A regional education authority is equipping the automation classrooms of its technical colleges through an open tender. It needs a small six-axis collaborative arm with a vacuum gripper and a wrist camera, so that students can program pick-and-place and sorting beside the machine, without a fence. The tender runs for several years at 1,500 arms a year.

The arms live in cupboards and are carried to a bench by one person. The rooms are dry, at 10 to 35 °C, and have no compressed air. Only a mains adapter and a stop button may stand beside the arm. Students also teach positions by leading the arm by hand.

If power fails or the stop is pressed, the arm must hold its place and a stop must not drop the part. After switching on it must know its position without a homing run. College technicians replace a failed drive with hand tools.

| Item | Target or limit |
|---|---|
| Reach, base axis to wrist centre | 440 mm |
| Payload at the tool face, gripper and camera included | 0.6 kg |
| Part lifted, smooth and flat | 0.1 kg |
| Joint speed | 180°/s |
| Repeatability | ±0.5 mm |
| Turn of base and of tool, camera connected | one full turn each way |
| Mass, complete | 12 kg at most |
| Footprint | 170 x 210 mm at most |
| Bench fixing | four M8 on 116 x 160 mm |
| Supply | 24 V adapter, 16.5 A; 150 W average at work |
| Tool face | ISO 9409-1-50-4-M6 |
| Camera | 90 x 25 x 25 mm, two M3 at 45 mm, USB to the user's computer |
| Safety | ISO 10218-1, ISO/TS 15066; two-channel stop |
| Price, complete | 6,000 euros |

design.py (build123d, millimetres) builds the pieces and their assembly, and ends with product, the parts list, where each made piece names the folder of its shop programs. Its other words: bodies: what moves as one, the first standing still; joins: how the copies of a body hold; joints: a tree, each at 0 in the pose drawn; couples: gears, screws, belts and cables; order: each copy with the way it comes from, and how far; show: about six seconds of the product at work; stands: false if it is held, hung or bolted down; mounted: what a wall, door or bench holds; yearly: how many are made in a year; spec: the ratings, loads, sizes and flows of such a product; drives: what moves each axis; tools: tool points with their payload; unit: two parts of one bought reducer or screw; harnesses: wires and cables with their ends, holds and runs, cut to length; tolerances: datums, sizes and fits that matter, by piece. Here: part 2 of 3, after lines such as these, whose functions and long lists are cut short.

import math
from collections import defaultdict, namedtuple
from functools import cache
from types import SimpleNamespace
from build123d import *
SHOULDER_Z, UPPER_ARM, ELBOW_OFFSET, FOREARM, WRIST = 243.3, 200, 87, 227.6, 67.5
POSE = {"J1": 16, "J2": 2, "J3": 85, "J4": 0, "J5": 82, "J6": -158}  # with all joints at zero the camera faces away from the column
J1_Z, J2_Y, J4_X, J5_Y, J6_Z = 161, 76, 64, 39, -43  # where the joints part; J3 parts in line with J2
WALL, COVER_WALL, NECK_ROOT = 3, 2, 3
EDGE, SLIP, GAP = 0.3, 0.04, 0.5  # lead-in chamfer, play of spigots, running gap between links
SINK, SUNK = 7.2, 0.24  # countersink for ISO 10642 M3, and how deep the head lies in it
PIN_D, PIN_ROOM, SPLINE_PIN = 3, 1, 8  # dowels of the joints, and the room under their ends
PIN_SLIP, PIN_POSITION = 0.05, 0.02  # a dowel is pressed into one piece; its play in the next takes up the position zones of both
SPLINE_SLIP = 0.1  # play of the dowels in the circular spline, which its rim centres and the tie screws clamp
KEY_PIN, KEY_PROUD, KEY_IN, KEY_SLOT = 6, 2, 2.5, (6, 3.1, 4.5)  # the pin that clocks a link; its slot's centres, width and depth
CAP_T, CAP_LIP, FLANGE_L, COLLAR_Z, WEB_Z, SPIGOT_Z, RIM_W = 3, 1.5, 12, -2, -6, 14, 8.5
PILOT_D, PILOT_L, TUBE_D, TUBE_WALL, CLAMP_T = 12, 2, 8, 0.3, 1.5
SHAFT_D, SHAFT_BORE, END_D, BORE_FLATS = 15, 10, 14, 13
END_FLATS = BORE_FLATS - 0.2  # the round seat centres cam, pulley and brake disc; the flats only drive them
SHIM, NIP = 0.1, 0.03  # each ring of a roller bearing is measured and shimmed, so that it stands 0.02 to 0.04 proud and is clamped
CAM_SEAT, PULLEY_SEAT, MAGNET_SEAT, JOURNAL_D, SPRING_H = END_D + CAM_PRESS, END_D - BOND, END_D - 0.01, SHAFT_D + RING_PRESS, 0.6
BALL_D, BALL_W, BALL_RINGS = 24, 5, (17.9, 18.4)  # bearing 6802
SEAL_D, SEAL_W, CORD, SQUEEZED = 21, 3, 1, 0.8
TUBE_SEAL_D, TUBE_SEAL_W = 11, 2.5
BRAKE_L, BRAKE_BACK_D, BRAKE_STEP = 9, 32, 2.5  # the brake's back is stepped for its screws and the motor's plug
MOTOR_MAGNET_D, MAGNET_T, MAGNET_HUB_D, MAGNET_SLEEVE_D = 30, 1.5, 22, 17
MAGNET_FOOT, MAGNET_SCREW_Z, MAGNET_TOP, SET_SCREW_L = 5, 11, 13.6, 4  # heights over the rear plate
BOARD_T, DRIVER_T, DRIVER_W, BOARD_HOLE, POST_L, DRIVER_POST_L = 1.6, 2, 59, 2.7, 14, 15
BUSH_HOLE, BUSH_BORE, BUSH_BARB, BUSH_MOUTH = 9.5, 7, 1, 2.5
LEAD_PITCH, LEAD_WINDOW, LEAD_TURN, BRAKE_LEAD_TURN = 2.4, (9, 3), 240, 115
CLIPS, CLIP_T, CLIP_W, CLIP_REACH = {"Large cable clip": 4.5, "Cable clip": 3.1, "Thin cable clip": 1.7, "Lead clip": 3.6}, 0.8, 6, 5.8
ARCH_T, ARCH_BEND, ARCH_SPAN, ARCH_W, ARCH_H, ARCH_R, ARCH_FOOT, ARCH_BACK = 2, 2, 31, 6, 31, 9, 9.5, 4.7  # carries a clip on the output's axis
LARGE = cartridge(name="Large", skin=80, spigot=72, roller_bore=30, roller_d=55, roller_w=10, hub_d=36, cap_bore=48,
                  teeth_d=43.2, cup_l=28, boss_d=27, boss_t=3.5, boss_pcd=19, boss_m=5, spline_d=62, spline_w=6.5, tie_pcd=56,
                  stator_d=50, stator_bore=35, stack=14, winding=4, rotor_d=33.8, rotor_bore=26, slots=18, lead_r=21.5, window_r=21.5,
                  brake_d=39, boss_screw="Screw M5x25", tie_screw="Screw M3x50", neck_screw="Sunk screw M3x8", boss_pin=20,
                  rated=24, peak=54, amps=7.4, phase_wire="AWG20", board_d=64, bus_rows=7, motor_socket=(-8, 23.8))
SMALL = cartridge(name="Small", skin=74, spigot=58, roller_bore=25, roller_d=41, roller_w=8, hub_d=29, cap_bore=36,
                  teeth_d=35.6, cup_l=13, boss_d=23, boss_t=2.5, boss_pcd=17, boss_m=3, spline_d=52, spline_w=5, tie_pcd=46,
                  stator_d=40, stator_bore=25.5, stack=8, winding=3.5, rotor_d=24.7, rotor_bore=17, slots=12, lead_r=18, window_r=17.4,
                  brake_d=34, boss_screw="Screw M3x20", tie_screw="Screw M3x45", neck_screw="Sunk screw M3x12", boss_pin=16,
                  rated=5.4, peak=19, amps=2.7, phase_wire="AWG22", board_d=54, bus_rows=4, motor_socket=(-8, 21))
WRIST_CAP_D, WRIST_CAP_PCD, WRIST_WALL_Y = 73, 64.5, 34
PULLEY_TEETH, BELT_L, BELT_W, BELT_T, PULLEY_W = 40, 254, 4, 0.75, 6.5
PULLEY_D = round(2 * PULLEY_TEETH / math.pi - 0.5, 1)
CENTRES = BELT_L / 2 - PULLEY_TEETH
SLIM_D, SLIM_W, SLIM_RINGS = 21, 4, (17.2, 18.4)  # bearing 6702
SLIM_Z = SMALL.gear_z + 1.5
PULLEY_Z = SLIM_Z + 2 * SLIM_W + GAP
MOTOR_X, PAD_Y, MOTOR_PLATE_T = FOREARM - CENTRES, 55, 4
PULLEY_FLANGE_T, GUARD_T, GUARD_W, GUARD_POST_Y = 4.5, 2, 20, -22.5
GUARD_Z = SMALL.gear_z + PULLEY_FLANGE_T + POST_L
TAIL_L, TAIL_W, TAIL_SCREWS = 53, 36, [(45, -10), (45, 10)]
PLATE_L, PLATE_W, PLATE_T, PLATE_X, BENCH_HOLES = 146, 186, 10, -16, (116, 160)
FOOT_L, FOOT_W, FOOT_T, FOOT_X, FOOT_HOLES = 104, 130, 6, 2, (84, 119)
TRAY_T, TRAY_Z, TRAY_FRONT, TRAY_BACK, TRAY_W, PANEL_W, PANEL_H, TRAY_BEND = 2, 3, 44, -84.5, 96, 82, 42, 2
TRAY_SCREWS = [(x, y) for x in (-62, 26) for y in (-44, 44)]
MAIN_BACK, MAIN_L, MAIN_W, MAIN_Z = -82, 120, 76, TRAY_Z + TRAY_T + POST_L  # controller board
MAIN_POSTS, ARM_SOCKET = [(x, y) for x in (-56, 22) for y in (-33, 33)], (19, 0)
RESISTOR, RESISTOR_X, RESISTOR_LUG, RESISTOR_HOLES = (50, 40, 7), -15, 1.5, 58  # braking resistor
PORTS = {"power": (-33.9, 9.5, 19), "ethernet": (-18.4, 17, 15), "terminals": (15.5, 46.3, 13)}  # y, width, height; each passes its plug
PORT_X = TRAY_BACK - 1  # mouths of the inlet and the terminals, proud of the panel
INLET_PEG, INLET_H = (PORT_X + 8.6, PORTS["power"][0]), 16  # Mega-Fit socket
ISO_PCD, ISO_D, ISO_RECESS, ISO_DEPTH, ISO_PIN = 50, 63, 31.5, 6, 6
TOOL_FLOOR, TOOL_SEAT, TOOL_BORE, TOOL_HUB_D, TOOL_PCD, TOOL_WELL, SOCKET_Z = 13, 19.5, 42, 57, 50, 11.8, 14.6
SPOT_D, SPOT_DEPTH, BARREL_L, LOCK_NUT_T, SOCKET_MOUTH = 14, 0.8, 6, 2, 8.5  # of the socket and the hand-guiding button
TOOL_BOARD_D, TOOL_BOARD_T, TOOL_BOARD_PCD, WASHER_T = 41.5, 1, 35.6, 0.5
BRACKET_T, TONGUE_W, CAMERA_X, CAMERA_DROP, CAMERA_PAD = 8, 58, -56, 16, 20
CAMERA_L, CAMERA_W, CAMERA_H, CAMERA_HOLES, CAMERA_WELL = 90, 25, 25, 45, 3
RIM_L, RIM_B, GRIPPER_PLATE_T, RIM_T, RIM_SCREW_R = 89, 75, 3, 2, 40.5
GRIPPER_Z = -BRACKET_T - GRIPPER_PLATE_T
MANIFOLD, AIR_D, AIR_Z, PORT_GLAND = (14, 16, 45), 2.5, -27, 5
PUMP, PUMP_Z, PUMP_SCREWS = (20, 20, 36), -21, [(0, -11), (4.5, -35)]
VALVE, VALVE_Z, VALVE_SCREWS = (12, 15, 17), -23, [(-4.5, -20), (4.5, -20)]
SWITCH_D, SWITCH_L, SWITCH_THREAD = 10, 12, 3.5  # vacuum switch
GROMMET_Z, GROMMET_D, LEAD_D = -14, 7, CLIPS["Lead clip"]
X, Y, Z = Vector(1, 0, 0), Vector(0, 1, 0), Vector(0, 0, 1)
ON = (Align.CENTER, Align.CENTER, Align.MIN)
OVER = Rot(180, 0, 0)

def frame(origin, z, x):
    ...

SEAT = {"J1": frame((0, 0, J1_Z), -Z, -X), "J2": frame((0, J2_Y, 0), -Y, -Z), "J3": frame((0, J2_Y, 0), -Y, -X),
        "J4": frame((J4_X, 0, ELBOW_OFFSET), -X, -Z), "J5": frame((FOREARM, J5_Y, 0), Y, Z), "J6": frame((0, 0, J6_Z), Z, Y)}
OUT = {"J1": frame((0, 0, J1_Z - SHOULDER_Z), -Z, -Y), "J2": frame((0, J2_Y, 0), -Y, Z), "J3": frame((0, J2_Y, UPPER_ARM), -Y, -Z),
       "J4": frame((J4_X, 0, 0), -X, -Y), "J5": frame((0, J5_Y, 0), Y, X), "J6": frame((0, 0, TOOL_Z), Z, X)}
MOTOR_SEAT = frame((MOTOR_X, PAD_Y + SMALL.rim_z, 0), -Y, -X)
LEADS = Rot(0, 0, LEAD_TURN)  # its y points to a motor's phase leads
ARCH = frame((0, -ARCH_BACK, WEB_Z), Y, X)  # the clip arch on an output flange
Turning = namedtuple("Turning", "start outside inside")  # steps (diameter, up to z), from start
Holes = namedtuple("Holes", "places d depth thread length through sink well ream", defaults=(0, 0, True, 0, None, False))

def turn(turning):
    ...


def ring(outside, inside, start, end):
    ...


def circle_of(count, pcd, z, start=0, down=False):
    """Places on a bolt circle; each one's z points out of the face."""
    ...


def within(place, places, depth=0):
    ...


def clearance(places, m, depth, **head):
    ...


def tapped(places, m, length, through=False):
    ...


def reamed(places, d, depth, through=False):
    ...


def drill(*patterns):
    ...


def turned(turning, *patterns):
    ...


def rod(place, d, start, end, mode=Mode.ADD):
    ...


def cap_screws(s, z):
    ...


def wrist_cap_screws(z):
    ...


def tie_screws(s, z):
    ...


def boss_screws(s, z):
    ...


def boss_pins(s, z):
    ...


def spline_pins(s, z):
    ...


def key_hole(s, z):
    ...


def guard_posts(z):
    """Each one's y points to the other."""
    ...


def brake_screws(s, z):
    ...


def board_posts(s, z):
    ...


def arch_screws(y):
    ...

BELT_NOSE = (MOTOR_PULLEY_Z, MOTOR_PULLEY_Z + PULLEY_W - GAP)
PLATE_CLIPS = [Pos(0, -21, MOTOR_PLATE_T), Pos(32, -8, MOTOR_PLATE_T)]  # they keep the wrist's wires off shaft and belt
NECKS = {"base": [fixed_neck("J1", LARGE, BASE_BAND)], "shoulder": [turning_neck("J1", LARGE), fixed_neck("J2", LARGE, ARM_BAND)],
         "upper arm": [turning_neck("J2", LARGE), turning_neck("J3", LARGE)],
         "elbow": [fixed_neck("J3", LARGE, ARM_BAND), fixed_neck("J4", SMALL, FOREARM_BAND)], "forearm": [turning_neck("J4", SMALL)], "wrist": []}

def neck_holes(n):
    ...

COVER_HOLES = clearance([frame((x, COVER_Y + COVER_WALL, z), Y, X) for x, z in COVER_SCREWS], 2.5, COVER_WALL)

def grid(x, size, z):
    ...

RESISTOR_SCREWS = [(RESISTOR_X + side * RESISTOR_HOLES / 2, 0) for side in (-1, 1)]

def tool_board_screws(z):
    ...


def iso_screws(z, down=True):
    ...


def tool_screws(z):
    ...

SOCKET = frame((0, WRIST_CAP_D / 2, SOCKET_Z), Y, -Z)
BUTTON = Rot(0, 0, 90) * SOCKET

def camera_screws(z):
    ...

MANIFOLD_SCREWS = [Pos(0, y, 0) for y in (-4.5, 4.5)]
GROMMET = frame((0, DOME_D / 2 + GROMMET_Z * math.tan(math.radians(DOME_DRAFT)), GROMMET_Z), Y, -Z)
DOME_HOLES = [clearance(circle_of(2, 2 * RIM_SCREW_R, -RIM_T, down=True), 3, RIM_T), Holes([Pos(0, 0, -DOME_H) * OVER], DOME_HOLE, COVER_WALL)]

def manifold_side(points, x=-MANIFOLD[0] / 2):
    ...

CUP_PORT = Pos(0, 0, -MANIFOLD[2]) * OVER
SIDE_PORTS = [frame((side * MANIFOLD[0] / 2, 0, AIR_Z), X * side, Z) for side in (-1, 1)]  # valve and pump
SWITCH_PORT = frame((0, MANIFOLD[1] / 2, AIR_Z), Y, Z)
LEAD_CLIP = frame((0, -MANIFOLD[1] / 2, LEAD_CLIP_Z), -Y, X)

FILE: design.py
MANIFOLD_HOLES = [tapped(MANIFOLD_SCREWS, 3, 6.5), tapped([LEAD_CLIP], 2.5, 5.5),
                  tapped([CUP_PORT], 5, 6), Holes([CUP_PORT], AIR_D, MANIFOLD[2] + AIR_Z + 1.5, through=False),
                  *[Holes([port], AIR_D, MANIFOLD[0] / 2 + 2, well=(PORT_GLAND, SQUEEZED)) for port in SIDE_PORTS], clearance(manifold_side(PUMP_SCREWS), 2.5, MANIFOLD[0]),
                  tapped(manifold_side(VALVE_SCREWS), 2.5, 9), tapped([SWITCH_PORT], 5, MANIFOLD[1] / 2 - 3), Holes([SWITCH_PORT], AIR_D, MANIFOLD[1] / 2 + 1, through=False)]


def make_vacuum_manifold():
    with BuildPart() as block:
        Box(*MANIFOLD, align=(Align.CENTER, Align.CENTER, Align.MAX))
        drill(*MANIFOLD_HOLES)
    return block.part


# ---- Bought parts, to their catalogue sizes
def two_flat_bore(start, end):
    with BuildSketch(Plane.XY.offset(start)) as bore:
        Circle(END_D / 2)
        Rectangle(BORE_FLATS, 2 * END_D, mode=Mode.INTERSECT)
    extrude(bore.sketch, end - start, mode=Mode.SUBTRACT)


def roller_ring(s, outer):
    middle = (s.roller_bore + s.roller_d) / 2
    return turned(ring(*((s.roller_d, middle + 0.4) if outer else (middle - 0.4, s.roller_bore)), CAP_LIP, s.roller_z))


def shim(s, outer):
    outside, inside = (s.roller_d - 0.1, s.cap_bore) if outer else (s.hub_d, s.roller_bore + 0.1)
    with BuildPart() as washer:
        rod(Pos(), outside, s.shim_z, s.shim_z + SHIM)
        rod(Pos(), inside, s.shim_z, s.shim_z + SHIM, Mode.SUBTRACT)
    return washer.part


def ball_ring(d, width, rings, outer):
    pitch_r, ball_r = (d + SHAFT_D) / 4, (d - SHAFT_D) / 7.5
    with BuildPart() as race:
        turn(ring(*((d, rings[1]) if outer else (rings[0], SHAFT_D)), 0, width))
        with Locations((0, 0, width / 2)):
            Torus(pitch_r, ball_r if outer else ball_r + 0.1, mode=Mode.ADD if outer else Mode.SUBTRACT)
    return race.part


def circular_spline(s):
    return turned(ring(s.spline_d, s.teeth_d + 0.1, s.spline_z, s.gear_z), clearance(tie_screws(s, s.gear_z), 3, s.spline_w),
                  reamed(spline_pins(s, s.gear_z), PIN_D + SPLINE_SLIP, s.spline_w, True))


def flexspline(s):
    r, wall, boss = s.teeth_d / 2 - 0.1, 0.5, s.boss_d / 2
    with BuildPart() as cup:
        with BuildSketch(Plane.XZ):
            Polygon((PILOT_D / 2 + EDGE, s.cup_z), (boss, s.cup_z), (boss, s.cup_z + EDGE), (r - 2, s.cup_z + EDGE),
                    (r - EDGE, s.cup_z + 2), (r - EDGE, s.spline_z - wall),
                    (r, s.spline_z), (r, s.gear_z - EDGE), (r - EDGE - wall, s.gear_z - EDGE), (r - EDGE - wall, s.cup_z + 2.2),
                    (r - 2.2, s.cup_z + EDGE + wall), (boss, s.cup_z + EDGE + wall),
                    (boss, s.clamp_z), (PILOT_D / 2, s.clamp_z), (PILOT_D / 2, s.cup_z + EDGE), align=None)
        revolve(axis=Axis.Z)
        drill(clearance(boss_screws(s, s.clamp_z), s.boss_m, s.boss_t), reamed(boss_pins(s, s.clamp_z), PIN_D + PIN_SLIP, s.boss_t, True))
    return cup.part


def wave_generator(s):
    low, high, race, ball = s.spline_z + EDGE, s.gear_z - EDGE, s.teeth_d / 2 - 3.6, 2.6
    with BuildPart() as cam:
        rod(Pos(), s.teeth_d - 2, low, high)
        with BuildSketch(Plane.XY.offset(high)):
            Circle(race + ball / 2)
            Circle(race - ball / 2, mode=Mode.SUBTRACT)
            with PolarLocations(race, 19):  # balls of the thin bearing
                Circle(ball / 2 - 0.1, mode=Mode.SUBTRACT)
        extrude(amount=-1.5, mode=Mode.SUBTRACT)
        two_flat_bore(low, high)
        with Locations((0, 0, high - EDGE)):
            Cone(END_D / 2, END_D / 2 + EDGE, EDGE, align=ON, mode=Mode.SUBTRACT)
    return cam.part


def stator(s):
    with BuildPart() as stack:
        turn(ring(s.stator_d, s.stator_bore, s.stack_z, s.stack_z + s.stack))
        with Locations(*circle_of(s.slots, s.stator_bore, s.stack_z)):
            Box(2.4, 1.2, s.stack, align=ON, mode=Mode.SUBTRACT)
    return stack.part


def windings(s):
    top = s.stack_z + s.stack
    with BuildPart() as coils:
        for z in (s.stack_z - s.winding, top):
            turn(ring(s.stator_d - 3, s.stator_bore + 2.6, z, z + s.winding))
        for k in (-1, 0, 1):  # phase leads
            rod(LEADS * Pos(k * LEAD_PITCH, s.lead_r), 1.2, top + 1, s.plate_z + 1)
    return coils.part


def rotor(s):
    with BuildPart() as magnets:
        turn(ring(s.rotor_d, s.rotor_bore, s.stack_z - 2, s.stack_z + s.stack + 2))
        with Locations(*circle_of(s.slots + 2, s.rotor_d, s.stack_z - 2)):
            Box(4, 0.5, s.stack + 4, align=ON, mode=Mode.SUBTRACT)
    return magnets.part


def brake(s):
    top = s.plate_z + BRAKE_L
    return turned(Turning(s.plate_z, [(s.brake_d, top - BRAKE_STEP), (BRAKE_BACK_D, top)],
                          [(END_D + 2, s.plate_z + 1), (s.brake_d - 9.5, s.plate_z + 3.4), (MAGNET_SLEEVE_D + 1, top)]),
                  Holes(brake_screws(s, top), 2.2, BRAKE_L, well=(4, BRAKE_STEP)))


def brake_disc(s):
    with BuildPart() as disc:
        rod(Pos(), s.brake_d - 10, s.plate_z + 1.1, s.plate_z + 3.3)
        two_flat_bore(s.plate_z, s.plate_z + BRAKE_L)
    return disc.part


def magnet_screw(r):
    return frame((r, 0, MAGNET_SCREW_Z), X, Z)


def make_motor_magnet():
    """The joint's only encoder ring: two fine-poled tracks on a steel hub, which screens them from the brake. It slides on the ground shaft, is set
    0.4 under the chips with a feeler gauge, and is locked by a set screw on the flat; it comes off again for a change of brake."""
    outside = [(MAGNET_SLEEVE_D, BRAKE_L + GAP), (MAGNET_HUB_D, MAGNET_TOP - MAGNET_T), (MOTOR_MAGNET_D, MAGNET_TOP)]
    return turned(Turning(MAGNET_FOOT, outside, [(END_D, MAGNET_TOP)]), tapped([magnet_screw(MAGNET_HUB_D / 2)], 2, (MAGNET_HUB_D - END_FLATS) / 2, True))


def make_tube_seal():
    """Between hollow shaft and cable tube: it keeps the gear's grease out of the bore."""
    return turned(Turning(0, [(TUBE_SEAL_D, TUBE_SEAL_W)], [(TUBE_D + 1.6, TUBE_SEAL_W - 1), (TUBE_D, TUBE_SEAL_W)]))


def make_shaft_seal():
    """Its open side faces the gear's grease, and its back stands clear of the bearing."""
    return turned(Turning(0, [(SEAL_D, SEAL_W)], [(SHAFT_D + 4, SEAL_W - 1), (SHAFT_D, SEAL_W)]))


def o_ring(gland_d):
    with BuildPart() as seal:
        Torus((gland_d - CORD) / 2, CORD / 2)
    return seal.part


def make_pulley():
    """One flange: inboard at the gear and outboard at the motor, so that the slackened belt slides off."""
    width = PULLEY_W - GAP
    with BuildPart() as pulley:
        with BuildSketch():
            Circle(PULLEY_D / 2)
            with PolarLocations(PULLEY_D / 2 - 0.15, PULLEY_TEETH):
                Circle(0.6, mode=Mode.SUBTRACT)
        extrude(amount=width)
        rod(Pos(), PULLEY_D + 3, 0, 0.7)
        two_flat_bore(0, width)
        with Locations(Pos(), Pos(0, 0, width) * OVER):
            Cone(END_D / 2 + EDGE, END_D / 2, EDGE, align=ON, mode=Mode.SUBTRACT)
    return pulley.part


def make_belt():
    with BuildPart() as belt:
        with BuildSketch():
            SlotCenterToCenter(CENTRES, PULLEY_D + 2 * BELT_T)
            SlotCenterToCenter(CENTRES, PULLEY_D, mode=Mode.SUBTRACT)
        extrude(amount=BELT_W / 2, both=True)
    return belt.part


def hexagon(flats, start, end, mode=Mode.ADD):
    with BuildSketch(Plane.XY.offset(start)) as outline:
        RegularPolygon(flats / 2, 6, major_radius=False, rotation=30)
    extrude(outline.sketch, end - start, mode=mode)


CAP_HEADS = {2: (3.8, 1.5), 2.5: (4.5, 2), 3: (5.5, 2.5), 4: (7, 3), 5: (8.5, 4), 6: (10, 5)}


def cap_screw(m, length):
    with BuildPart() as screw:
        rod(Pos(), m, -length, 0)
        rod(Pos(), CAP_HEADS[m][0], 0, m)
        ends = screw.edges().filter_by(GeomType.CIRCLE).sort_by(Axis.Z)
        chamfer([ends[0], ends[-1]], m / 10)
        hexagon(CAP_HEADS[m][1], m / 2, m, Mode.SUBTRACT)
    return screw.part


def sunk_screw(length):
    with BuildPart() as screw:
        with BuildSketch(Plane.XZ):
            Polygon((0, 0), (0, -length), (1.2, -length), (1.5, 0.3 - length), (1.5, -1.86), (3.36, 0), align=None)
        revolve(axis=Axis.Z)
        hexagon(2, -1.3, 0, Mode.SUBTRACT)
    return screw.part


def button_screw(length):
    with BuildPart() as screw:
        with BuildSketch(Plane.XZ):
            with BuildLine():
                Polyline((1.2, 1.65), (0, 1.65), (0, -length), (1.2, -length), (1.5, 0.3 - length), (1.5, 0), (2.85, 0), (2.85, 0.25))
                ThreePointArc((2.85, 0.25), (2.2, 1.1), (1.2, 1.65))
            make_face()
        revolve(axis=Axis.Z)
        hexagon(2, 0.5, 1.65, Mode.SUBTRACT)
    return screw.part


def make_set_screw():
    with BuildPart() as screw:
        rod(Pos(), 2, -SET_SCREW_L, 0)
        chamfer(screw.edges().sort_by(Axis.Z)[0], 0.25)
        hexagon(0.9, -1.5, 0, Mode.SUBTRACT)
    return screw.part


def standoff(length):
    with BuildPart() as post:
        hexagon(4, 0, length)
        rod(Pos(), 2.5, -4, 0)
        rod(Pos(), 2.5, length - 6, length, Mode.SUBTRACT)
    return post.part


def cable_clip(d):
    with BuildPart() as clip:
        with BuildSketch(Plane.YZ):
            with Locations((CLIP_REACH, 0)):
                Rectangle(CLIP_REACH + CLIP_W / 2, 2 * CLIP_T, align=(Align.MAX, Align.MIN))
            with Locations((CLIP_REACH, d / 2 + CLIP_T)):
                Circle(d / 2 + CLIP_T)
                Circle(d / 2, mode=Mode.SUBTRACT)
        extrude(amount=CLIP_W / 2, both=True)
        fillet(clip.edges().filter_by(Axis.Z).group_by(Axis.Y)[0], 2.5)
        Hole(BOARD_HOLE / 2)
    return clip.part


def flanged_bush(face, flange_t):
    """Its bore is narrower than the cable tube's and opens like a trumpet, so that no wire meets the tube's rim."""
    mouth, end, bore, neck, rim = face - flange_t, -PILOT_L - GAP, BUSH_BORE / 2, PILOT_D / 2 - 0.05, PILOT_D / 2 + 0.8
    with BuildPart() as bush:
        with BuildSketch(Plane.XZ) as half:
            Polygon((bore, mouth), (rim, mouth), (rim, face), (neck, face), (neck, end - EDGE), (neck - EDGE, end), (bore, end), align=None)
            fillet(half.vertices().group_by(Axis.X)[0].sort_by(Axis.Y)[-1], EDGE)
            fillet(half.vertices().group_by(Axis.X)[0].sort_by(Axis.Y)[0], BUSH_MOUTH)
        revolve(axis=Axis.Z)
    return bush.part


def make_cable_bush():
    return flanged_bush(WEB_Z, 1)


def make_wrist_bush():
    return flanged_bush(WRIST_WALL_Y - J5_Y, GAP)


def make_snap_bush():
    bore, neck, top = BUSH_BORE / 2, BUSH_HOLE / 2 - 0.02, DRIVER_T + 1
    with BuildPart() as bush:
        with BuildSketch(Plane.XZ) as half:
            Polygon((bore, -BUSH_BARB), (neck - 0.2, -BUSH_BARB), (neck + 0.35, 0), (neck, 0), (neck, DRIVER_T), (neck + 1, DRIVER_T), (neck + 1, top), (bore, top),
                    align=None)
            fillet(half.vertices().group_by(Axis.Y)[-1].sort_by(Axis.X)[0], 1.8)
            fillet(half.vertices().group_by(Axis.Y)[0].sort_by(Axis.X)[0], EDGE)
        revolve(axis=Axis.Z)
        with Locations(*circle_of(4, BUSH_HOLE, -BUSH_BARB)):  # slits between its fingers
            Box(3, 0.8, DRIVER_T + GAP, align=ON, mode=Mode.SUBTRACT)
    return bush.part


def make_brake_resistor():
    with BuildPart() as resistor:
        Box(*RESISTOR, align=ON)
        chamfer(resistor.edges().filter_by(Axis.X).group_by(Axis.Z)[-1], 1)
        Box(RESISTOR_HOLES + 7, RESISTOR[1], RESISTOR_LUG, align=ON)
        drill(Holes(circle_of(2, RESISTOR_HOLES, RESISTOR_LUG), BOARD_HOLE, RESISTOR_LUG))
    return resistor.part


def make_wave_washer():
    with BuildPart() as washer:
        Cylinder(BALL_D / 2 - 0.2, SPRING_H, align=ON)
        Hole(BALL_D / 2 - 2.2)
    return washer.part


def make_nut():
    with BuildPart() as nut:
        hexagon(5, 0, 2)
        Hole(1.25)
    return nut.part


def make_nylon_washer():
    with BuildPart() as washer:
        Cylinder(3, WASHER_T, align=ON)
        Hole(BOARD_HOLE / 2)
    return washer.part


def dowel(d, length):
    with BuildPart() as pin:
        Cylinder(d / 2, length, align=ON)
        chamfer(pin.edges().filter_by(GeomType.CIRCLE), d / 10)
    return pin.part


def make_tool_socket():
    """M8 x 1 socket, IEC 61076-2-104; z points out of the flange. It is turned until its key points to the tool, and locked by its nut."""
    with BuildPart() as socket:
        rod(Pos(), 8, -BARREL_L, LOCK_NUT_T)
        hexagon(10, LOCK_NUT_T, LOCK_NUT_T + 3)
        rod(Pos(), 9.8, LOCK_NUT_T, SOCKET_MOUTH)
        rod(Pos(), 8, SOCKET_MOUTH - 5.7, SOCKET_MOUTH, Mode.SUBTRACT)
    return socket.part


def make_socket_lock_nut():
    with BuildPart() as nut:
        hexagon(11, 0, LOCK_NUT_T)
        Hole(4)
    return nut.part


def make_guiding_button():
    with BuildPart() as button:
        rod(Pos(), 8, -BARREL_L, 0)
        rod(Pos(), 12, 0, 1.2)
        chamfer(button.edges().sort_by(Axis.Z)[-1], 0.6)
        rod(Pos(), 7, 0, 1.8)
    return button.part


PLUG_REACH, PLUG_DROP = 26, 13


def make_tool_plug_nut():
    with BuildPart() as nut:
        rod(Pos(), 8, SOCKET_MOUTH - 5, SOCKET_MOUTH)
        rod(Pos(), 10, SOCKET_MOUTH, 15)
        with Locations(*circle_of(16, 10.4, SOCKET_MOUTH + 1)):
            Cylinder(0.5, 7, align=ON, mode=Mode.SUBTRACT)
    return nut.part


def make_tool_plug():
    with BuildPart() as plug:
        rod(Pos(), 9, 15, PLUG_REACH + 5)
        fillet(plug.edges().sort_by(Axis.Z)[-1], 1)
        with Locations(frame((0, 0, PLUG_REACH), X, Z)):
            Cone(3.8, 3, PLUG_DROP, align=ON)
    return plug.part


def make_grommet():
    return turned(Turning(-COVER_WALL - 1.8, [(GROMMET_D + 3, -COVER_WALL - 0.4), (GROMMET_D, 0.1), (GROMMET_D + 3, 1.5)], [(LEAD_D, 1.5)]))


def make_camera():
    with BuildPart() as camera:
        with BuildSketch():
            SlotOverall(CAMERA_L, CAMERA_W, rotation=90)
        extrude(amount=2 - CAMERA_H)
        fillet(camera.edges().group_by(Axis.Z)[-1], 2)
        for side in (-1, 1):
            rod(Pos(0, side * CAMERA_HOLES / 2), 3, -5, 0, Mode.SUBTRACT)
        with BuildSketch(Plane.XZ.offset(CAMERA_L / 2)):  # USB-C socket, less the travel of its springs
            with Locations((0, -CAMERA_H / 2)):
                SlotOverall(*[size - SLIP for size in USB_SHELL])
        extrude(amount=-USB_DEPTH, mode=Mode.SUBTRACT)
    return camera.part


CAMERA_PORT = Pos(CAMERA_X, -CAMERA_L / 2, -CAMERA_DROP - CAMERA_H / 2)
USB_SHELL, USB_DEPTH, USB_BODY = (8.4, 2.6), 6.5, (12, 7, 18)


def make_camera_plug():
    with BuildPart() as plug:
        with Locations((0, 0, 4)):
            Box(*USB_BODY, align=(Align.CENTER, Align.MAX, Align.MAX))
        fillet(plug.edges(), 1.5)
        with BuildSketch(Plane.XZ):
            SlotOverall(*USB_SHELL)
        extrude(amount=GAP - USB_DEPTH)
    return plug.part


def make_camera_face():
    with BuildPart() as face:
        with BuildSketch(Plane.XY.offset(-CAMERA_H)):
            SlotOverall(CAMERA_L, CAMERA_W, rotation=90)
        extrude(amount=2)
        chamfer(face.edges().group_by(Axis.Z)[0], 1)
        for y in (-32.5, -17.5, 11.5, 32.5):  # lenses and projector
            rod(Pos(0, y), 9, -CAMERA_H, 2 - CAMERA_H, Mode.SUBTRACT)
    return face.part


def make_pump():
    """Diaphragm head with its port in the mounting face, and the motor above it."""
    face, low = MANIFOLD[0] / 2, PUMP_Z - PUMP[2] / 2
    with BuildPart() as pump:
        with Locations((face + PUMP[0] / 2, 0, low)):
            Box(*PUMP[:2], PUMP[2] / 2, align=ON)
            fillet(pump.edges().filter_by(Axis.Z).group_by(Axis.X)[-1], 6)
            Cylinder(7, PUMP[2] - 5, align=ON)
        with Locations((face + 2.5, 0, low)):
            Box(5, 8, PUMP[2] - 5, align=ON)
        drill(Holes(manifold_side(PUMP_SCREWS, face), 2.5, 6.8), Holes(manifold_side([(0, AIR_Z)], face), AIR_D, 6))
    return pump.part


def make_valve():
    with BuildPart() as valve:
        with Locations((-(MANIFOLD[0] + VALVE[0]) / 2, 0, VALVE_Z)):
            Box(*VALVE)
        chamfer(valve.edges().filter_by(Axis.X), 0.8)
        drill(Holes(manifold_side(VALVE_SCREWS, -MANIFOLD[0] / 2 - VALVE[0]), 2.7, VALVE[0]), Holes([p * OVER for p in manifold_side([(0, AIR_Z)])], AIR_D, 6))
    return valve.part


def make_vacuum_switch():
    with BuildPart() as switch:
        rod(Pos(), 5, -SWITCH_THREAD, 0)
        hexagon(SWITCH_D, 0, 4)
        rod(Pos(), SWITCH_D - 0.4, 0, SWITCH_L)
        chamfer(switch.edges().sort_by(Axis.Z)[-1], GAP)
        rod(Pos(), 1.5, -SWITCH_THREAD, 1, Mode.SUBTRACT)
    return switch.part


def make_cup_fitting():
    with BuildPart() as fitting:
        rod(Pos(), 5, -5, 0)
        hexagon(8, 0, 3)
        rod(Pos(), 5, 3, 7)  # the cup is stretched over it
        Hole(1.1)
    return fitting.part


def make_suction_cup():
    with BuildPart() as cup:
        with BuildSketch(Plane.XZ):
            Polygon((2.25, 3), (4.5, 3), (4.5, 7), (6.9, 9), (6.9, 10), (4.6, 13), (7.5, 17.5), (7, 18), (3.5, 13), (5.8, 9.5), (3.3, 7), (2.25, 7), align=None)
        revolve(axis=Axis.Z)
    return cup.part


# ---- The pose
LINKS = ["base", "shoulder", "upper arm", "elbow", "forearm", "wrist", "tool"]
AT = {"base": Pos(0, 0, PLATE_T) * Rot(0, 0, -90)}
AT["shoulder"] = AT["base"] * Pos(0, 0, SHOULDER_Z) * Rot(0, 0, POSE["J1"])
AT["upper arm"] = AT["shoulder"] * Rot(0, POSE["J2"], 0)
AT["elbow"] = AT["upper arm"] * Pos(0, 0, UPPER_ARM) * Rot(0, 90 - POSE["J3"], 0)
AT["forearm"] = AT["elbow"] * Pos(0, 0, ELBOW_OFFSET) * Rot(POSE["J4"], 0, 0)
AT["wrist"] = AT["forearm"] * Pos(FOREARM, 0, 0) * Rot(0, POSE["J5"] - 90, 0)
AT["tool"] = AT["wrist"] * Pos(0, 0, -WRIST) * Rot(0, 0, 180 - POSE["J6"])
AXES = {"J1": Z, "J2": Y, "J3": -Y, "J4": X, "J5": Y, "J6": -Z}
# size, link that holds the cartridge, link on its output
DRIVES = {"J1": (LARGE, "base", "shoulder"), "J2": (LARGE, "shoulder", "upper arm"), "J3": (LARGE, "elbow", "upper arm"),
          "J4": (SMALL, "elbow", "forearm"), "J5": (SMALL, "forearm", "wrist"), "J6": (SMALL, "wrist", "tool")}
FIXED = {j: AT[held] * SEAT[j] for j, (_, held, _) in DRIVES.items()}
TURNING = {j: AT[moved] * OUT[j] for j, (_, _, moved) in DRIVES.items()}
MOTOR = {**FIXED, "J5": AT["forearm"] * MOTOR_SEAT}
MOTOR_PLATE = AT["forearm"] * frame((MOTOR_X, PAD_Y, 0), Y, X)
RESISTOR_SEAT = AT["base"] * Pos(RESISTOR_X, 0, TRAY_Z + TRAY_T)
GRIPPER = AT["tool"] * Pos(0, 0, GRIPPER_Z)


def point(place, *p):
    return [round(v, 3) for v in (place * Pos(*p)).position]


def way(place, v):
    return [round(c, 6) for c in (place * Pos(*v)).position - place.position]


# ---- Copies, in their order of assembly
PLACES, BODIES, JOINS, PARTS = defaultdict(list), defaultdict(list, base=[]), [], defaultdict(dict)


def last(name):
    return f"{name}-{len(PLACES[name])}"


def copy(name, place, body):
    PLACES[name].append(place)
    BODIES[body].append(last(name))
    return last(name)


def step(copies, place, along=Z, travel=60, **how):
    return {"put": copies, "from": way(place, along), "travel": travel, **how}


def put(name, place, body, along=Z, travel=60, join=None, **how):
    made = copy(name, place, body)
    if join:
        JOINS.append([made, last(join[0]), join[1]])
    return [step([made], place, along, travel, **how)]


def screws(name, place, places, body, travel=60):
    """Screws that point the same way go in at one step."""
    alike = defaultdict(list)
    for p in within(place, places, SUNK if name.startswith("Sunk") else 0):
        alike[tuple(round(v, 3) for v in way(p, Z))].append(p)
    return [step([copy(name, p, body) for p in row], row[0], Z, travel) for row in alike.values()]


def bearing(name, place, outer_body, inner_body, along=Z):
    return [step([copy(f"{name} outer ring", place, outer_body), copy(f"{name} inner ring", place, inner_body)], place, along)]


def group(name, steps, place, along=Z, travel=110):
    return [{"group": name, "steps": steps}, step([f"@{name}"], place, along, travel)]


def pins(length, place, places, body, pressed_in, depth=0, travel=60):
    steps = screws(f"Dowel {PIN_D}x{length}", place, within(Pos(), places, depth), body, travel)
    JOINS.extend([pin, last(pressed_in), "press"] for row in steps for pin in row["put"])
    return steps


def key_steps(s, place, z, body, pressed_in):
    return pins(KEY_PIN, place, key_hole(s, z).places, body, pressed_in, KEY_PIN - KEY_PROUD, 20)


def bearing_steps(j, cap):
    s, held, moved = DRIVES[j]
    housing = f"{s.name} gear housing"
    return [*put(housing, FIXED[j], held), *key_steps(s, FIXED[j], CAP_T + KEY_IN, held, housing),
            *pins(SPLINE_PIN, FIXED[j], spline_pins(s, s.spline_z), held, housing, SPLINE_PIN / 2),
            *put(f"{s.name} outer shim", FIXED[j], held, -Z), *bearing(f"{s.name} roller bearing", FIXED[j], held, moved, -Z),
            *put(cap, FIXED[j], held, -Z), *screws("Sunk screw M3x8", FIXED[j], cap_screws(s, 0), held)]

def gear_steps(j, tube):
    (s, held, moved), out = DRIVES[j], TURNING[j]
    hub = f"{s.name} output hub"
    steps = [*put(f"{s.name} inner shim", out, moved), *put(hub, out, moved), *pins(s.boss_pin, out, boss_pins(s, s.clamp_z), moved, hub, s.boss_pin),
             *put(f"{tube} cable tube", out * Pos(0, 0, -PILOT_L), moved, join=(hub, "glue")),
             *put(f"{s.name} flexspline", out, moved, travel=100), *put(f"{s.name} clamp ring", out * Pos(0, 0, s.clamp_z), moved, travel=100),
             *screws(s.boss_screw, out, boss_screws(s, s.clamp_z + CLAMP_T), moved, 110),
             *put(f"{s.name} O-ring", FIXED[j] * Pos(0, 0, s.spline_z - SQUEEZED / 2), held, travel=100),
             *put(f"{s.name} circular spline", FIXED[j], held, travel=100),
             *put(f"{s.name} O-ring", FIXED[j] * Pos(0, 0, s.gear_z + SQUEEZED / 2), held, travel=100)]
    PARTS[j]["flexspline"] = last(f"{s.name} flexspline")
    return steps


def tube_seal_step(j, shaft, body):
    return put("Tube seal", FIXED[j] * Pos(0, 0, DRIVES[j][0].spline_z + EDGE), body, -Z, join=(shaft, "press"))


def motor_steps(j, shaft):
    (s, held, _), at, spun = DRIVES[j], MOTOR[j], f"{j} rotor"
    housing = f"{s.name} motor housing"
    # Both bearings (clearance C3) are pressed on the shaft by their inner rings. The front one is shrunk into the warmed housing, wet with retaining
    # compound, which keeps the grip when the motor is hot; the rear one floats.
    spindle = [*put(shaft, at, spun), *([] if j == "J5" else tube_seal_step(j, shaft, spun)), *put(f"{s.name} rotor", at, spun, join=(shaft, "glue"))]
    for z, along in ((s.rear_z - SPRING_H, Z), (s.front_z, -Z)):
        spindle += bearing("Motor bearing", at * Pos(0, 0, z), held, spun, along)
        JOINS.append([last("Motor bearing inner ring"), last(shaft), "press"])
    steps = [*put(housing, at, held), step([copy(f"{s.name} stator", at, held), copy(f"{s.name} windings", at, held)], at), *group(spun, spindle, at),
             *put("Wave washer", at * Pos(0, 0, s.rear_z + BALL_W - SPRING_H), held), *put(f"{s.name} rear plate", at, held)]
    if j != "J5":  # the belt motor faces no grease, and a lip would run dry
        steps += put("Shaft seal", at * Pos(0, 0, s.front_z - SEAL_W - EDGE), held, -Z, join=(housing, "press"))
    JOINS.extend([[last(f"{s.name} stator"), last(housing), "glue"], [last("Motor bearing outer ring"), last(housing), "press"]])
    PARTS[j].update({part: last(f"{s.name} {part}") for part in ("stator", "windings", "rotor")})
    return steps


def wave_generator_step(j, shaft, body):
    name = f"{DRIVES[j][0].name} wave generator"
    steps = put(name, FIXED[j], body, -Z, join=(shaft, "press"))  # wet with retaining compound; the press bears on the shaft's far end, not on the bearings
    PARTS[j]["wave generator"] = last(name)
    return steps


BUS_CLIP = {**dict.fromkeys(("J1", "J2", "J3"), "Large cable clip"), "J4": "Cable clip", "J5": "Cable clip", "J6": "Thin cable clip"}


def clip_steps(j, role, place, body, screw="Screw M2.5x6"):
    """A clip of the bus that leaves this joint's driver."""
    steps = put(BUS_CLIP[j], place, body) + screws(screw, place, [Pos(0, 0, 2 * CLIP_T)], body)
    PARTS[j][role] = last(BUS_CLIP[j])
    return steps


def arch_steps(j):
    at, body = TURNING[j] * ARCH, DRIVES[j][2]
    clip = at * Pos(CLIP_REACH, ARCH_H, ARCH_T) * Rot(0, 0, 90)
    arch = [*put("Clip arch", at, body), *clip_steps(j, "clip", clip, body, "Screw M2.5x8"), *screws("Nut M2.5", clip, [Pos(0, 0, -ARCH_T) * OVER], body)]
    return [*group(f"{j} arch", arch, at, Y), *screws("Screw M2.5x6", at, arch_screws(ARCH_T), body)]


def rear_steps(j):
    (s, held, _), at, spun = DRIVES[j], MOTOR[j], f"{j} rotor"
    driver, plate, board = f"{s.name} driver board", at * Pos(0, 0, s.plate_z), at * Pos(0, 0, s.board_z)
    clipped, *plain = board_posts(s, DRIVER_T)
    clip = board * clipped * Rot(0, 0, 115 if j == "J6" else 95)  # it faces the socket that its bus leaves
    posts = screws("Driver standoff", plate, board_posts(s, 0), held)
    steps = [step([copy(f"{s.name} brake", at, held), copy(f"{s.name} brake disc", at, spun)], at),
             *screws("Screw M2x10", plate, brake_screws(s, BRAKE_L - BRAKE_STEP), held),
             *put("Motor magnet", plate, spun), *screws("Set screw M2x4", plate, [magnet_screw(END_FLATS / 2 + SET_SCREW_L)], spun, 30),
             *posts, *put(driver, board, held), *screws("Screw M2.5x6", board, plain, held),
             *put("Snap bush", board, held, join=(driver, "snap")), *clip_steps(j, "driver clip", clip, held, "Screw M2.5x8")]
    PARTS[j].update(brake=last(f"{s.name} brake"), board=last(driver), post=posts[0]["put"][0], closed=last("Screw M2.5x8"))
    return steps


def cartridge_steps(j, cap=None, flange=None):
    (s, held, moved), at, out = DRIVES[j], FIXED[j], TURNING[j]
    shaft, output = f"{s.name} motor shaft", flange or f"{s.name} output flange"
    steps = [*bearing_steps(j, cap or f"{s.name} bearing cap"), *put(output, out, moved, -Z), *gear_steps(j, s.name),
             *put("Wrist bush" if flange else "Cable bush", out, moved, -Z, join=(output, "glue"))]
    if not flange:
        steps += [*key_steps(s, out, COLLAR_Z - KEY_IN, moved, output), *arch_steps(j)]
    return [*steps, *group(f"{j} motor", motor_steps(j, shaft) + wave_generator_step(j, shaft, f"{j} rotor"), at),
            *screws(s.tie_screw, at, tie_screws(s, s.plate_z), held), *rear_steps(j)]


def neck_screws(link, index):
    n = NECKS[link][index]
    return screws(n.size.neck_screw, AT[link], neck_holes(n).places, link, 20)


def link_steps(link, j):
    return [*put(link.capitalize(), AT[link], link, way(OUT[j], -Z)), *neck_screws(link, 0)]


def band_step(name, j):
    held = DRIVES[j][1]
    return put(name, FIXED[j], held, join=(held.capitalize(), "press"), in_place="threaded")


def wrist_pitch_steps():
    s, at, fore = SMALL, FIXED["J5"], AT["forearm"]
    steps = [*group("J5 bearing", bearing_steps("J5", "White wrist cap"), at, -Z, 40), *screws("Sunk screw M3x8", at, wrist_cap_screws(0), "forearm"),
             *put("Wrist", AT["wrist"], "wrist", -Y), *gear_steps("J5", "Short"), *put("Wrist bush", TURNING["J5"], "wrist", -Z, 20, join=("Wrist", "glue"))]
    drive = [*put("Pulley shaft", at, "J5 input"), *tube_seal_step("J5", "Pulley shaft", "J5 input")]
    # The warmed housing is shrunk on both outer rings, wet with retaining compound, which holds them against the gear's thrust when it is hot
    for k in (1, 0):
        drive += bearing("Pulley bearing", at * Pos(0, 0, SLIM_Z + k * SLIM_W), "forearm", "J5 input", -Z)
        JOINS.extend([[last("Pulley bearing inner ring"), "Pulley shaft-1", "press"], [last("Pulley bearing outer ring"), "Pulley housing-1", "press"]])
    drive += [*put("Pulley housing", at, "forearm", -Z), *wave_generator_step("J5", "Pulley shaft", "J5 input"),
              *put("Pulley", at * Pos(0, 0, PULLEY_Z + GAP), "J5 input", join=("Pulley shaft", "glue"))]
    guard, (clipped, plain) = at * Pos(0, 0, GUARD_Z), guard_posts(GUARD_T)
    steps += [*group("J5 input", drive, at), *screws("Screw M3x16", at, tie_screws(s, GUARD_Z - POST_L), "forearm"),
              *screws("Standoff", guard, guard_posts(-POST_L), "forearm"), *put("Pulley guard", guard, "forearm"),
              *put("Snap bush", guard, "forearm", join=("Pulley guard", "snap")), *screws("Screw M2.5x6", guard, [plain], "forearm"),
              *clip_steps("J5", "clip", guard * clipped, "forearm", "Screw M2.5x8")]
    motor = [*motor_steps("J5", "Belt motor shaft"), *put("Motor plate", MOTOR_PLATE, "forearm"),
             *screws("Screw M3x35", MOTOR["J5"], tie_screws(s, s.plate_z), "forearm"),
             *clip_steps("J5", "side clip", MOTOR_PLATE * PLATE_CLIPS[0], "forearm"), *clip_steps("J5", "tail clip", MOTOR_PLATE * PLATE_CLIPS[1], "forearm"),
             *put("Pulley", MOTOR["J5"] * Pos(0, 0, BELT_NOSE[0]), "J5 rotor", -Z, join=("Belt motor shaft", "glue")), *rear_steps("J5")]
    return [*steps, *group("J5 motor", motor, at),
            *screws("Screw M4x10", fore, [frame((MOTOR_X + x, PAD_Y + MOTOR_PLATE_T, z), Y, X) for x, z in TAIL_SCREWS], "forearm"),
            *put("Belt", fore * frame((FOREARM - CENTRES / 2, J5_Y + PULLEY_Z + (PULLEY_W + GAP) / 2, 0), Y, X), "forearm", in_place="wound")]


def tool_flange_steps():
    at, floor = AT["tool"], TOOL_FLOOR + WASHER_T
    clipped, plain = tool_board_screws(floor + TOOL_BOARD_T)
    seat = Pos(0, 0, -SPOT_DEPTH)
    socket_and_nut = [*put("Tool socket", at * SOCKET, "tool"), *put("Socket lock nut", at * SOCKET * seat, "tool", -Z)]
    flange = [*put("Tool flange", at, "tool"), *group("tool socket", socket_and_nut, at * SOCKET, travel=30), *put("Guiding button", at * BUTTON * seat, "tool"),
              *screws("Nylon washer", at, tool_board_screws(TOOL_FLOOR), "tool"), *put("Tool board", at * Pos(0, 0, floor), "tool"),
              *screws("Screw M2.5x6", at, [plain], "tool"), *clip_steps("J6", "clip", at * clipped * Rot(0, 0, 105), "tool", "Screw M2.5x8")]
    return [*group("tool flange", flange, at, -Z), *screws("Screw M3x12", at, tool_screws(TOOL_WELL), "tool")]


def gripper_steps():
    at, plate, camera = AT["tool"], GRIPPER * Pos(0, 0, GRIPPER_PLATE_T), AT["tool"] * Pos(CAMERA_X, 0, -CAMERA_DROP)
    works = [*put("Vacuum manifold", GRIPPER, "tool"), *screws("Port O-ring", GRIPPER, within(Pos(), SIDE_PORTS, SQUEEZED / 2), "tool"),
             *put("Pump", GRIPPER, "tool", X), *screws("Screw M2.5x20", GRIPPER, manifold_side(PUMP_SCREWS), "tool"),
             *put("Valve", GRIPPER, "tool", -X), *screws("Screw M2.5x20", GRIPPER, manifold_side(VALVE_SCREWS, -MANIFOLD[0] / 2 - VALVE[0]), "tool"),
             *put("Vacuum switch", GRIPPER * SWITCH_PORT, "tool"),
             *put("Lead clip", GRIPPER * LEAD_CLIP, "tool"), *screws("Screw M2.5x6", GRIPPER * LEAD_CLIP, [Pos(0, 0, 2 * CLIP_T)], "tool"),
             step([copy("Cup fitting", GRIPPER * CUP_PORT, "tool"), copy("Suction cup", GRIPPER * CUP_PORT, "tool")], at, -Z),  # the dome passes over the cup
             *put("Gripper plate", GRIPPER, "tool"), *screws("Sunk screw M3x8", plate, MANIFOLD_SCREWS, "tool")]
    JOINS.append(["Suction cup-1", "Cup fitting-1", "press"])
    return [*put("Dowel", at * Pos(ISO_PCD / 2, 0, GRIPPER_Z), "tool", -Z, join=("Tool flange", "press")), *put("Camera bracket", at, "tool", -Z),
            *group("gripper works", works, at, -Z), *screws("Screw M6x20", GRIPPER, iso_screws(0), "tool", 70),
            *group("dome", [*put("Gripper dome", GRIPPER, "tool"), *put("Grommet", GRIPPER * GROMMET, "tool", join=("Gripper dome", "snap"))], at, -Z),
            *screws("Button screw M3x5", GRIPPER, DOME_HOLES[0].places, "tool"),
            step([copy("Camera", camera, "tool"), copy("Camera face", camera, "tool")], at, -Z), *screws("Screw M3x16", at, camera_screws(-CAMERA_WELL), "tool", 22),
            *put("Camera plug", at * CAMERA_PORT, "tool", -Y, 20, join=("Camera", "press")),  # the socket's springs hold it
            step([copy("Tool plug nut", at * SOCKET, "tool"), copy("Tool plug", at * SOCKET, "tool")], at, Y, 20)]


def tray_steps():
    at = AT["base"]
    tray = [*put("Controller tray", at, "base"), *screws("Standoff", at, [Pos(x, y, TRAY_Z + TRAY_T) for x, y in MAIN_POSTS], "base"),
            *put("Brake resistor", RESISTOR_SEAT, "base"), *screws("Screw M2.5x6", RESISTOR_SEAT, circle_of(2, RESISTOR_HOLES, RESISTOR_LUG), "base"),
            *screws("Nut M2.5", at, [Pos(x, y, TRAY_Z) * OVER for x, y in MAIN_POSTS + RESISTOR_SCREWS], "base"),
            {"put": [copy("Controller board", at * Pos(0, 0, MAIN_Z), "base")], "path": [way(at, X * 4), way(at, Z * 40)]},
            *screws("Screw M2.5x6", at, [Pos(x, y, MAIN_Z + BOARD_T) for x, y in MAIN_POSTS], "base")]
    return [*group("controller", tray, at, -Z), *screws("Button screw M3x8", at, [Pos(x, y, TRAY_Z) * OVER for x, y in TRAY_SCREWS], "base")]


ORDER = [*put("Base", AT["base"], "base"),
         *group("J1", cartridge_steps("J1"), FIXED["J1"], -Z), *neck_screws("base", 0), *link_steps("shoulder", "J1"),
         *group("J2", cartridge_steps("J2"), FIXED["J2"], -Z), *neck_screws("shoulder", 1), *link_steps("upper arm", "J2"),
         *group("J3", cartridge_steps("J3"), FIXED["J3"]), *neck_screws("upper arm", 1), *put("Elbow", AT["elbow"], "elbow", -Y, 110), *neck_screws("elbow", 0),
         *group("J4", cartridge_steps("J4"), FIXED["J4"], -Z), *neck_screws("elbow", 1), *link_steps("forearm", "J4"), *wrist_pitch_steps(),
         *group("J6", cartridge_steps("J6", "Wrist cap", "Tool hub"), FIXED["J6"], -Z), *screws("Sunk screw M3x8", FIXED["J6"], wrist_cap_screws(0), "wrist"),
         *tool_flange_steps(), *put("Forearm cover", AT["forearm"], "forearm", Y), *screws("Screw M2.5x8", AT["forearm"], COVER_HOLES.places, "forearm"),
         *band_step("Base band", "J1"), *band_step("Shoulder band", "J2"), *band_step("Elbow band", "J3"), *band_step("Forearm band", "J4"),
         *tray_steps(), *put("Mounting plate", AT["base"], "base", -Z), *screws("Screw M5x14", AT["base"], grid(FOOT_X, FOOT_HOLES, FOOT_T), "base", 90),
         *gripper_steps()]


# Rails, from the outside adapter (24 V, 16.5 A): a keyed, latched 20 A inlet, a 15 A fuse, then an ideal diode against reversed and returned current.
#   J1 to J3 together at rated torque and full speed would take more than the adapter gives, so the controller holds the motors' sum to 14 A.
#   The digital lines are fused at 1 A.
#   +24V, the motors: through two transistor switches in series, one for each stop channel, and on four wires and four 6 A contacts a pole up to J3: 4.1 A
#     each at all that the adapter gives, 5.5 A with one wire broken. J4 to J6 hang on WRIST_24V, behind the 4 A time-lag fuse of the J3 driver.
#     From 28.3 V down to 26.9 a chopper dumps 200 W into the resistor on the tray; the processor watches it, and the resistor's thermostat stops the arm.
#   BRAKE_24V, 0.8 A, fused at 1.5 A: through contacts of both stop relays. It feeds the brakes and enables the gate drivers; no motor can feed it.
#   LOGIC_24V, 0.7 A, fused at 1 A, never switched: controller, drivers' processors, encoders and the tool, so that a stop loses neither position nor workpiece.
#   CELL, 3.3 V, 60 uA from a lithium cell on the controller, behind a diode and 2.2 kilohms: the encoders' turn counters while the adapter is off.
# Motors, wound for 24 V: large 0.057 N m/A, 18 V of back voltage at 3000 rpm, 7.4 A, 14 at the joint's peak, on a 15 A MR30 plug; small 0.037 N m/A, 2.7 A,
#   7.5 for the peak's fraction of a second, on a Nano-Fit. Each is plugged to its joint's driver. Brakes: 24 V, 0.13 A, each on a low-side switch there.
# Encoders: multi-turn absolute and alike on all six joints: an angle chip and a turn counter under each driver read the motor's ring, with no cable.
# Stop button: outside, on terminals 1 to 4. One channel breaks the plus of one force-guided relay, the other the minus of the second, so a short between
#   them stops the arm too. Either relay drops the brakes' rail at once: the motors brake while the brakes close, and 0.2 s later its timer cuts +24V
#   (stop category 1). No contact carries over 1 A. Mirror contacts and both transistors are tested before each start.
# Pump and valve: 0.13 and 0.04 A from the tool board's two switches, through the M8 socket, fused at 0.5 A; the vacuum switch is on the first of its
#   two inputs. Hand-guiding button: on its leads to the tool board. Camera: USB from the user's computer. No fan.
# Twist at 360 degrees, over the stretch on the axis alone, and what the thickest wire bears, in degrees a metre: J1 2730 over 132 mm (2990),
#   J4 3330 over 108 mm (3440), J6 4530 over 80 mm (4910). All are fine-stranded PTFE wires, which slide on each other and fill at most 43% of a bush.
ARM_PINS = ["+24V", "+24V", "GND", "GND", "LOGIC_24V", "BUS_A", "CELL", "+24V", "+24V", "GND", "GND", "BRAKE_24V", "BUS_B", "WRIST_24V"]
WRIST_PINS = ["+24V", "LOGIC_24V", "BUS_A", "CELL", "GND", "BRAKE_24V", "BUS_B", "GND"]
TOOL_BUS_PINS = ["LOGIC_24V", "GND", "BUS_A", "BUS_B"]
TOOL_PINS = {"TOOL_24V": "brown", "VALVE": "white", "GND": "blue", "PUMP": "black", "TOOL_IN1": "grey", "TOOL_IN2": "pink"}
COLOURS = {"+24V": "red", "GND": "black", "LOGIC_24V": "orange", "BRAKE_24V": "blue", "CELL": "white", "BUS_A": "yellow", "BUS_B": "green"}


def bus_wires(near, far, gauge, amps, source="+24V"):
    """One wire to each far pin of the nets that amps names; source is the near end's name for the motors' rail."""
    def numbers(pins, net):
        return [k for k, name in enumerate(pins, 1) if name == net]

    starts = {net: source if net == "+24V" else net for net in amps}
    return [[net if start == net else f"{start}>{net}", f"from.{a}", f"to.{b}", f"{gauge} PTFE flex {COLOURS[net]}", amps[net]]
            for net, start in starts.items() for a, b in zip(numbers(near, start), numbers(far, net))]


# The wires lie loose, untwisted with the joint at zero, but for BUS_A and BUS_B, which are twisted to a pair; it is listed as two wires
SIGNALS = {"LOGIC_24V": 0.7, "BRAKE_24V": 0.8, "CELL": 0.001, "BUS_A": 0.06, "BUS_B": 0.06}
ARM_WIRES = bus_wires(ARM_PINS, ARM_PINS, "AWG22", {"+24V": 4.1, "GND": 4.1}) + bus_wires(ARM_PINS, ARM_PINS, "AWG26", SIGNALS)
TOOL_WIRES = bus_wires(TOOL_BUS_PINS, TOOL_BUS_PINS, "AWG30", dict(zip(TOOL_BUS_PINS, (0.7, 0.7, 0.06, 0.06))))


def wrist_wires(near=WRIST_PINS, source="+24V"):
    return bus_wires(near, WRIST_PINS, "AWG24", {"+24V": 4, "GND": 2.5}, source) + bus_wires(near, WRIST_PINS, "AWG26", SIGNALS)


def points(place, *rows):
    return [point(place, *p) for p in rows]


def on_board(j, *rows):
    return points(MOTOR[j] * Pos(0, 0, DRIVES[j][0].board_z + DRIVER_T), *rows)


def socket(j, ref, **more):
    return {"board": PARTS[j]["board"], "ref": ref, "after": PARTS[j]["closed"], "keyed": "the clipped bus reaches only the socket beside its clip", **more}


def into_tube(j, *loop):
    """From the driver's clip round into the snap bush, and through the cable tube."""
    loop = loop or [(22, 1, 5), (17, -6, 8), (9, -6, 12), (2.5, -2, 12), (0, 0, 5)]
    return [*on_board(j, *loop, (0, 0, -4)), point(FIXED[j], 0, 0, 0)]


def from_driver(j):
    return [{"Large cable clip": 16.5, "Cable clip": 12.5, "Thin cable clip": 10.5}[BUS_CLIP[j]], PARTS[j]["driver clip"]]


def clip_holds(run):
    eyes = {f"{clip}-{k}": place * Pos(0, CLIP_REACH, d / 2 + CLIP_T) for clip, d in CLIPS.items() for k, place in enumerate(PLACES[clip], 1)}
    return {clip: {"by": clip, "at": point(eye, 0, 0, 0), "along": way(eye, X)} for clip, eye in eyes.items() if clip in run}


def bus(name, ends, run, wires, sleeved_from=None, **ties):
    via = ["from", *run, "to"]
    runs = [via[:via.index(sleeved_from) + 1], {"via": via[via.index(sleeved_from):], "cover": "braid"}] if sleeved_from else [via]
    return {"name": name, "after": ends[0]["after"], "ends": dict(zip(("from", "to"), ends)), "runs": runs, "wires": wires, "holds": {**clip_holds(run), **ties}}


def inline_end(mate, out):
    """The plug pair in the upper arm, at which the J2 and J3 cartridges part."""
    return {"on": "Upper arm-1", "by": f"Nano-Fit 2x{LARGE.bus_rows}", "at": point(AT["upper arm"], 21, 120, 122), "out": way(AT["upper arm"], out),
            "row": way(AT["upper arm"], Y), "mates": f"{mate}.to", "after": "@J3"}


def leads(name, after, ends, run, wires, **dressing):
    return {"name": name, "after": after, "ends": dict(zip(("from", "to"), ends)), "runs": [{"via": ["from", *run, "to"], **dressing}],
            "wires": [[net, f"from.{pin}", f"to.{pin}", size, amps] for pin, (net, size, amps) in enumerate(wires, 1)]}


def lead_end(unit_copy, place, at, out, row, pitch):
    return {"on": unit_copy, "by": "lead", "at": point(place, *at), "out": way(place, out), "row": way(place, row), "pitch": pitch}


def joint_leads(j):
    s, at, parts = DRIVES[j][0], MOTOR[j], PARTS[j]
    motor, brake_plug = [{"board": parts["board"], "ref": ref} for ref in ("J3", "J4")]
    phases = [(phase, f"{s.phase_wire} PTFE {colour}", s.amps) for phase, colour in zip("WVU", ("blue", "green", "yellow"))]
    window = at * LEADS * Pos(0, 0, s.plate_z)
    length, bend = (40, (20, 20.5, 6)) if s is LARGE else (29, (15, 19, 5))
    return [leads(f"{j} motor leads", parts["board"], [lead_end(parts["windings"], window, (0, s.lead_r, 1), Z, -X, LEAD_PITCH), motor],
                  [length, *points(window, (5, s.lead_r, 4), bend)], phases),
            leads(f"{j} brake leads", parts["board"],
                  [lead_end(parts["brake"], at * Rot(0, 0, BRAKE_LEAD_TURN), (s.brake_d / 2, 0, s.plate_z + 5), X, Y, 2), brake_plug],
                  [19], [("BRAKE_24V", "AWG26 PTFE red", 0.13), ("BRAKE", "AWG26 PTFE black", 0.13)])]


def gripper_lead():
    outlet = AT["tool"] * SOCKET * Pos(PLUG_DROP, 0, PLUG_REACH)
    # A loop between grommet and clip lets the dome come off over the cup, 63 mm, and hang aside while the flange's screws are driven
    loop = [100, *points(GRIPPER, (-5, 22, -17), (-18, 15, -26), (-27, 1, -29), (-24, -13, -21), (-13, -14, -12)), "Lead clip-1"]
    stub = 14
    units = {end: (net, str(list(TOOL_PINS).index(net) + 1), TOOL_PINS[net], amps)
             for end, net, amps in (("pump", "PUMP", 0.13), ("valve", "VALVE", 0.04), ("switch", "TOOL_IN1", 0.01))}
    return {"name": "Gripper lead", "after": "Vacuum switch-1",
            "ends": {"plug": {"on": "Tool socket-1", "drawn": "Tool plug-1", "by": "M8 6", "at": point(outlet, 0, 0, 0),
                              "out": way(outlet, X), "after": "Tool plug-1", **THREADED},
                     "split": {"by": "strip", "body": "tool", "at": point(GRIPPER * LEAD_CLIP, stub, CLIP_REACH, LEAD_D / 2 + CLIP_T), "along": way(GRIPPER, X)},
                     "pump": lead_end("Pump-1", GRIPPER, ((MANIFOLD[0] + PUMP[0]) / 2, -7, PUMP_Z + 3), -Y, Z, 2),
                     "valve": lead_end("Valve-1", GRIPPER, (-(MANIFOLD[0] + VALVE[0]) / 2, -VALVE[1] / 2, VALVE_Z - 3), -Y, Z, 2),
                     "switch": lead_end("Vacuum switch-1", GRIPPER * SWITCH_PORT, (0, 0, SWITCH_L), Z, X, 2)},
            "holds": {"grommet": {"by": "Grommet-1", "at": point(GRIPPER * GROMMET, 0, 0, -1), "along": way(GRIPPER, -Y)}, **clip_holds(loop)},
            "runs": [["plug", 46, "grommet", *loop, stub, "split"], ["split", 25, *points(GRIPPER, (20, -14, -11), (19, -15, -17)), "pump"],
                     ["split", 58, *points(GRIPPER, (19, -15, -12), (13, -21, -18), (2, -19, -24), (-10, -15, -26)), "valve"],
                     ["split", 72, *points(GRIPPER, (23, -9, -11), (28, 0, -13), (21, 14, -19), (7, 26, -27)), "switch"]],
            "cables": [{"kind": "4x0.14 cable", "d": LEAD_D, "from": "plug", "to": "split",
                        "cores": [["TOOL_24V", "1", "1", "brown", 0.18], *[[net, pin, pin, colour, amps] for net, pin, colour, amps in units.values()]]}],
            "wires": [wire for end, (net, pin, colour, amps) in units.items()
                      for wire in (["TOOL_24V", "split.1", f"{end}.1", "0.14 mm2 brown", amps], [net, f"split.{pin}", f"{end}.2", f"0.14 mm2 {colour}", amps])]}


def camera_lead():
    port = AT["tool"] * CAMERA_PORT
    return {"name": "Camera lead",
            "ends": {"camera": {"on": "Camera-1", "drawn": "Camera plug-1", "by": "USB-C", "at": point(port, 0, -USB_BODY[1] / 2, 4 - USB_BODY[2]), "out": way(port, -Z)},
                     "onward": {"by": "open", "body": "tool", "at": point(port, -12, 55, -94), "out": way(port, -Y)}},
            "runs": [["camera", 128, *points(port, (2, -11, -38), (5, -9, -60), (4, 5, -83), (-4, 28, -91)), "onward"]],
            "cables": [{"kind": "USB cable", "d": 3, "from": "camera", "to": "onward", "amps": 0.4}]}


def panel_lead(name, panel, port, length, kind, cores):
    """The first stretch from the rear panel toward the mains adapter or the stop button."""
    onward = {"by": "open", "at": point(AT["base"], TRAY_BACK - 60, PORTS[port][0], MAIN_Z + 4), "out": way(AT["base"], X)}
    return {"name": name, "ends": {"panel": panel, "onward": onward}, "runs": [["panel", length, "onward"]],
            "cables": [{"kind": kind, "from": "panel", "to": "onward", "cores": [[net, str(pin), str(pin), *rest] for pin, (net, *rest) in enumerate(cores, 1)]}]}


# Each cartridge gets its own bus on the bench, threaded, pinned and tested. On the arm it is only plugged, while the next cartridge or the tool flange
# is held 45 mm off the link's mouth; the slack for that lies in the link.
THREADED = {"fitted_in_place": True}
INLET = {"on": "Controller board-1", "ref": "J1", "by": "Mega-Fit 2", "at": point(AT["base"], PORT_X, PORTS["power"][0], MAIN_Z + BOARD_T + INLET_H / 2),
         "out": way(AT["base"], -X), "row": way(AT["base"], Y)}
HARNESSES = [
    *[harness for j in DRIVES for harness in joint_leads(j)],
    bus("Base bus", [socket("J1", "J1"), {"board": "Controller board-1", "ref": "J4", "after": "Controller board-1"}],
        [150, *points(AT["base"], (-35, -14, 59), (-54, 2, 53), (-40, 16, 44), (0, 14, 48), (15, 5, 49))], ARM_WIRES),
    bus("J1 bus", [socket("J1", "J2", **THREADED), socket("J2", "J1")],
        [*from_driver("J1"), 186, *into_tube("J1"), PARTS["J1"]["clip"], 145,
         *points(AT["shoulder"], (-3, 0, -37), (-11, 3, -35), (-19, 13, -42), (-20, 20, -54), (-20, 8, -63), (-21, -10, -60), (-18, -22, -47), (-15, -26, -30))], ARM_WIRES),
    bus("J2 bus", [socket("J2", "J2", **THREADED), inline_end("J3 bus", -Z)],
        [*from_driver("J2"), 186, *into_tube("J2"), PARTS["J2"]["clip"], 200,
         *points(AT["upper arm"], (0, 124, 4), (-4, 127, 16), (-14, 110, 84), (-14, 121, 95), (-10, 131, 86), (0, 131, 72), (13, 126, 74), (20, 121, 92))], ARM_WIRES,
        sleeved_from=PARTS["J2"]["clip"]),
    bus("J3 bus", [socket("J3", "J2", **THREADED), inline_end("J2 bus", Z)],
        [*from_driver("J3"), 182, *into_tube("J3"), PARTS["J3"]["clip"], 86, *points(AT["upper arm"], (1, 124, 196), (6, 127, 184), (18, 122, 158))], ARM_WIRES),
    bus("Elbow bus", [socket("J3", "J1"), socket("J4", "J1")],
        [135, *points(AT["elbow"], (-10, -26, 20), (-8, -24, 38), (2, -14, 47), (11, 2, 45), (2, 19, 47), (-14, 20, 52), (-16, 14, 66))], wrist_wires(ARM_PINS, "WRIST_24V")),
    bus("J4 bus", [socket("J4", "J2", **THREADED), socket("J5", "J1")],
        [*from_driver("J4"), 166, *into_tube("J4", (19, -1, 7), (15, -4, 16), (6, -2, 19), (0.5, 0, 12)), PARTS["J4"]["clip"], 125,
         *points(AT["forearm"], (110, -4, -1), (113, -14, -6), (122, -22, -14), (138, -25, -10), (142, -26, 4), (130, -24, 14), (119, -15, 15), (123, -5, 13))], wrist_wires()),
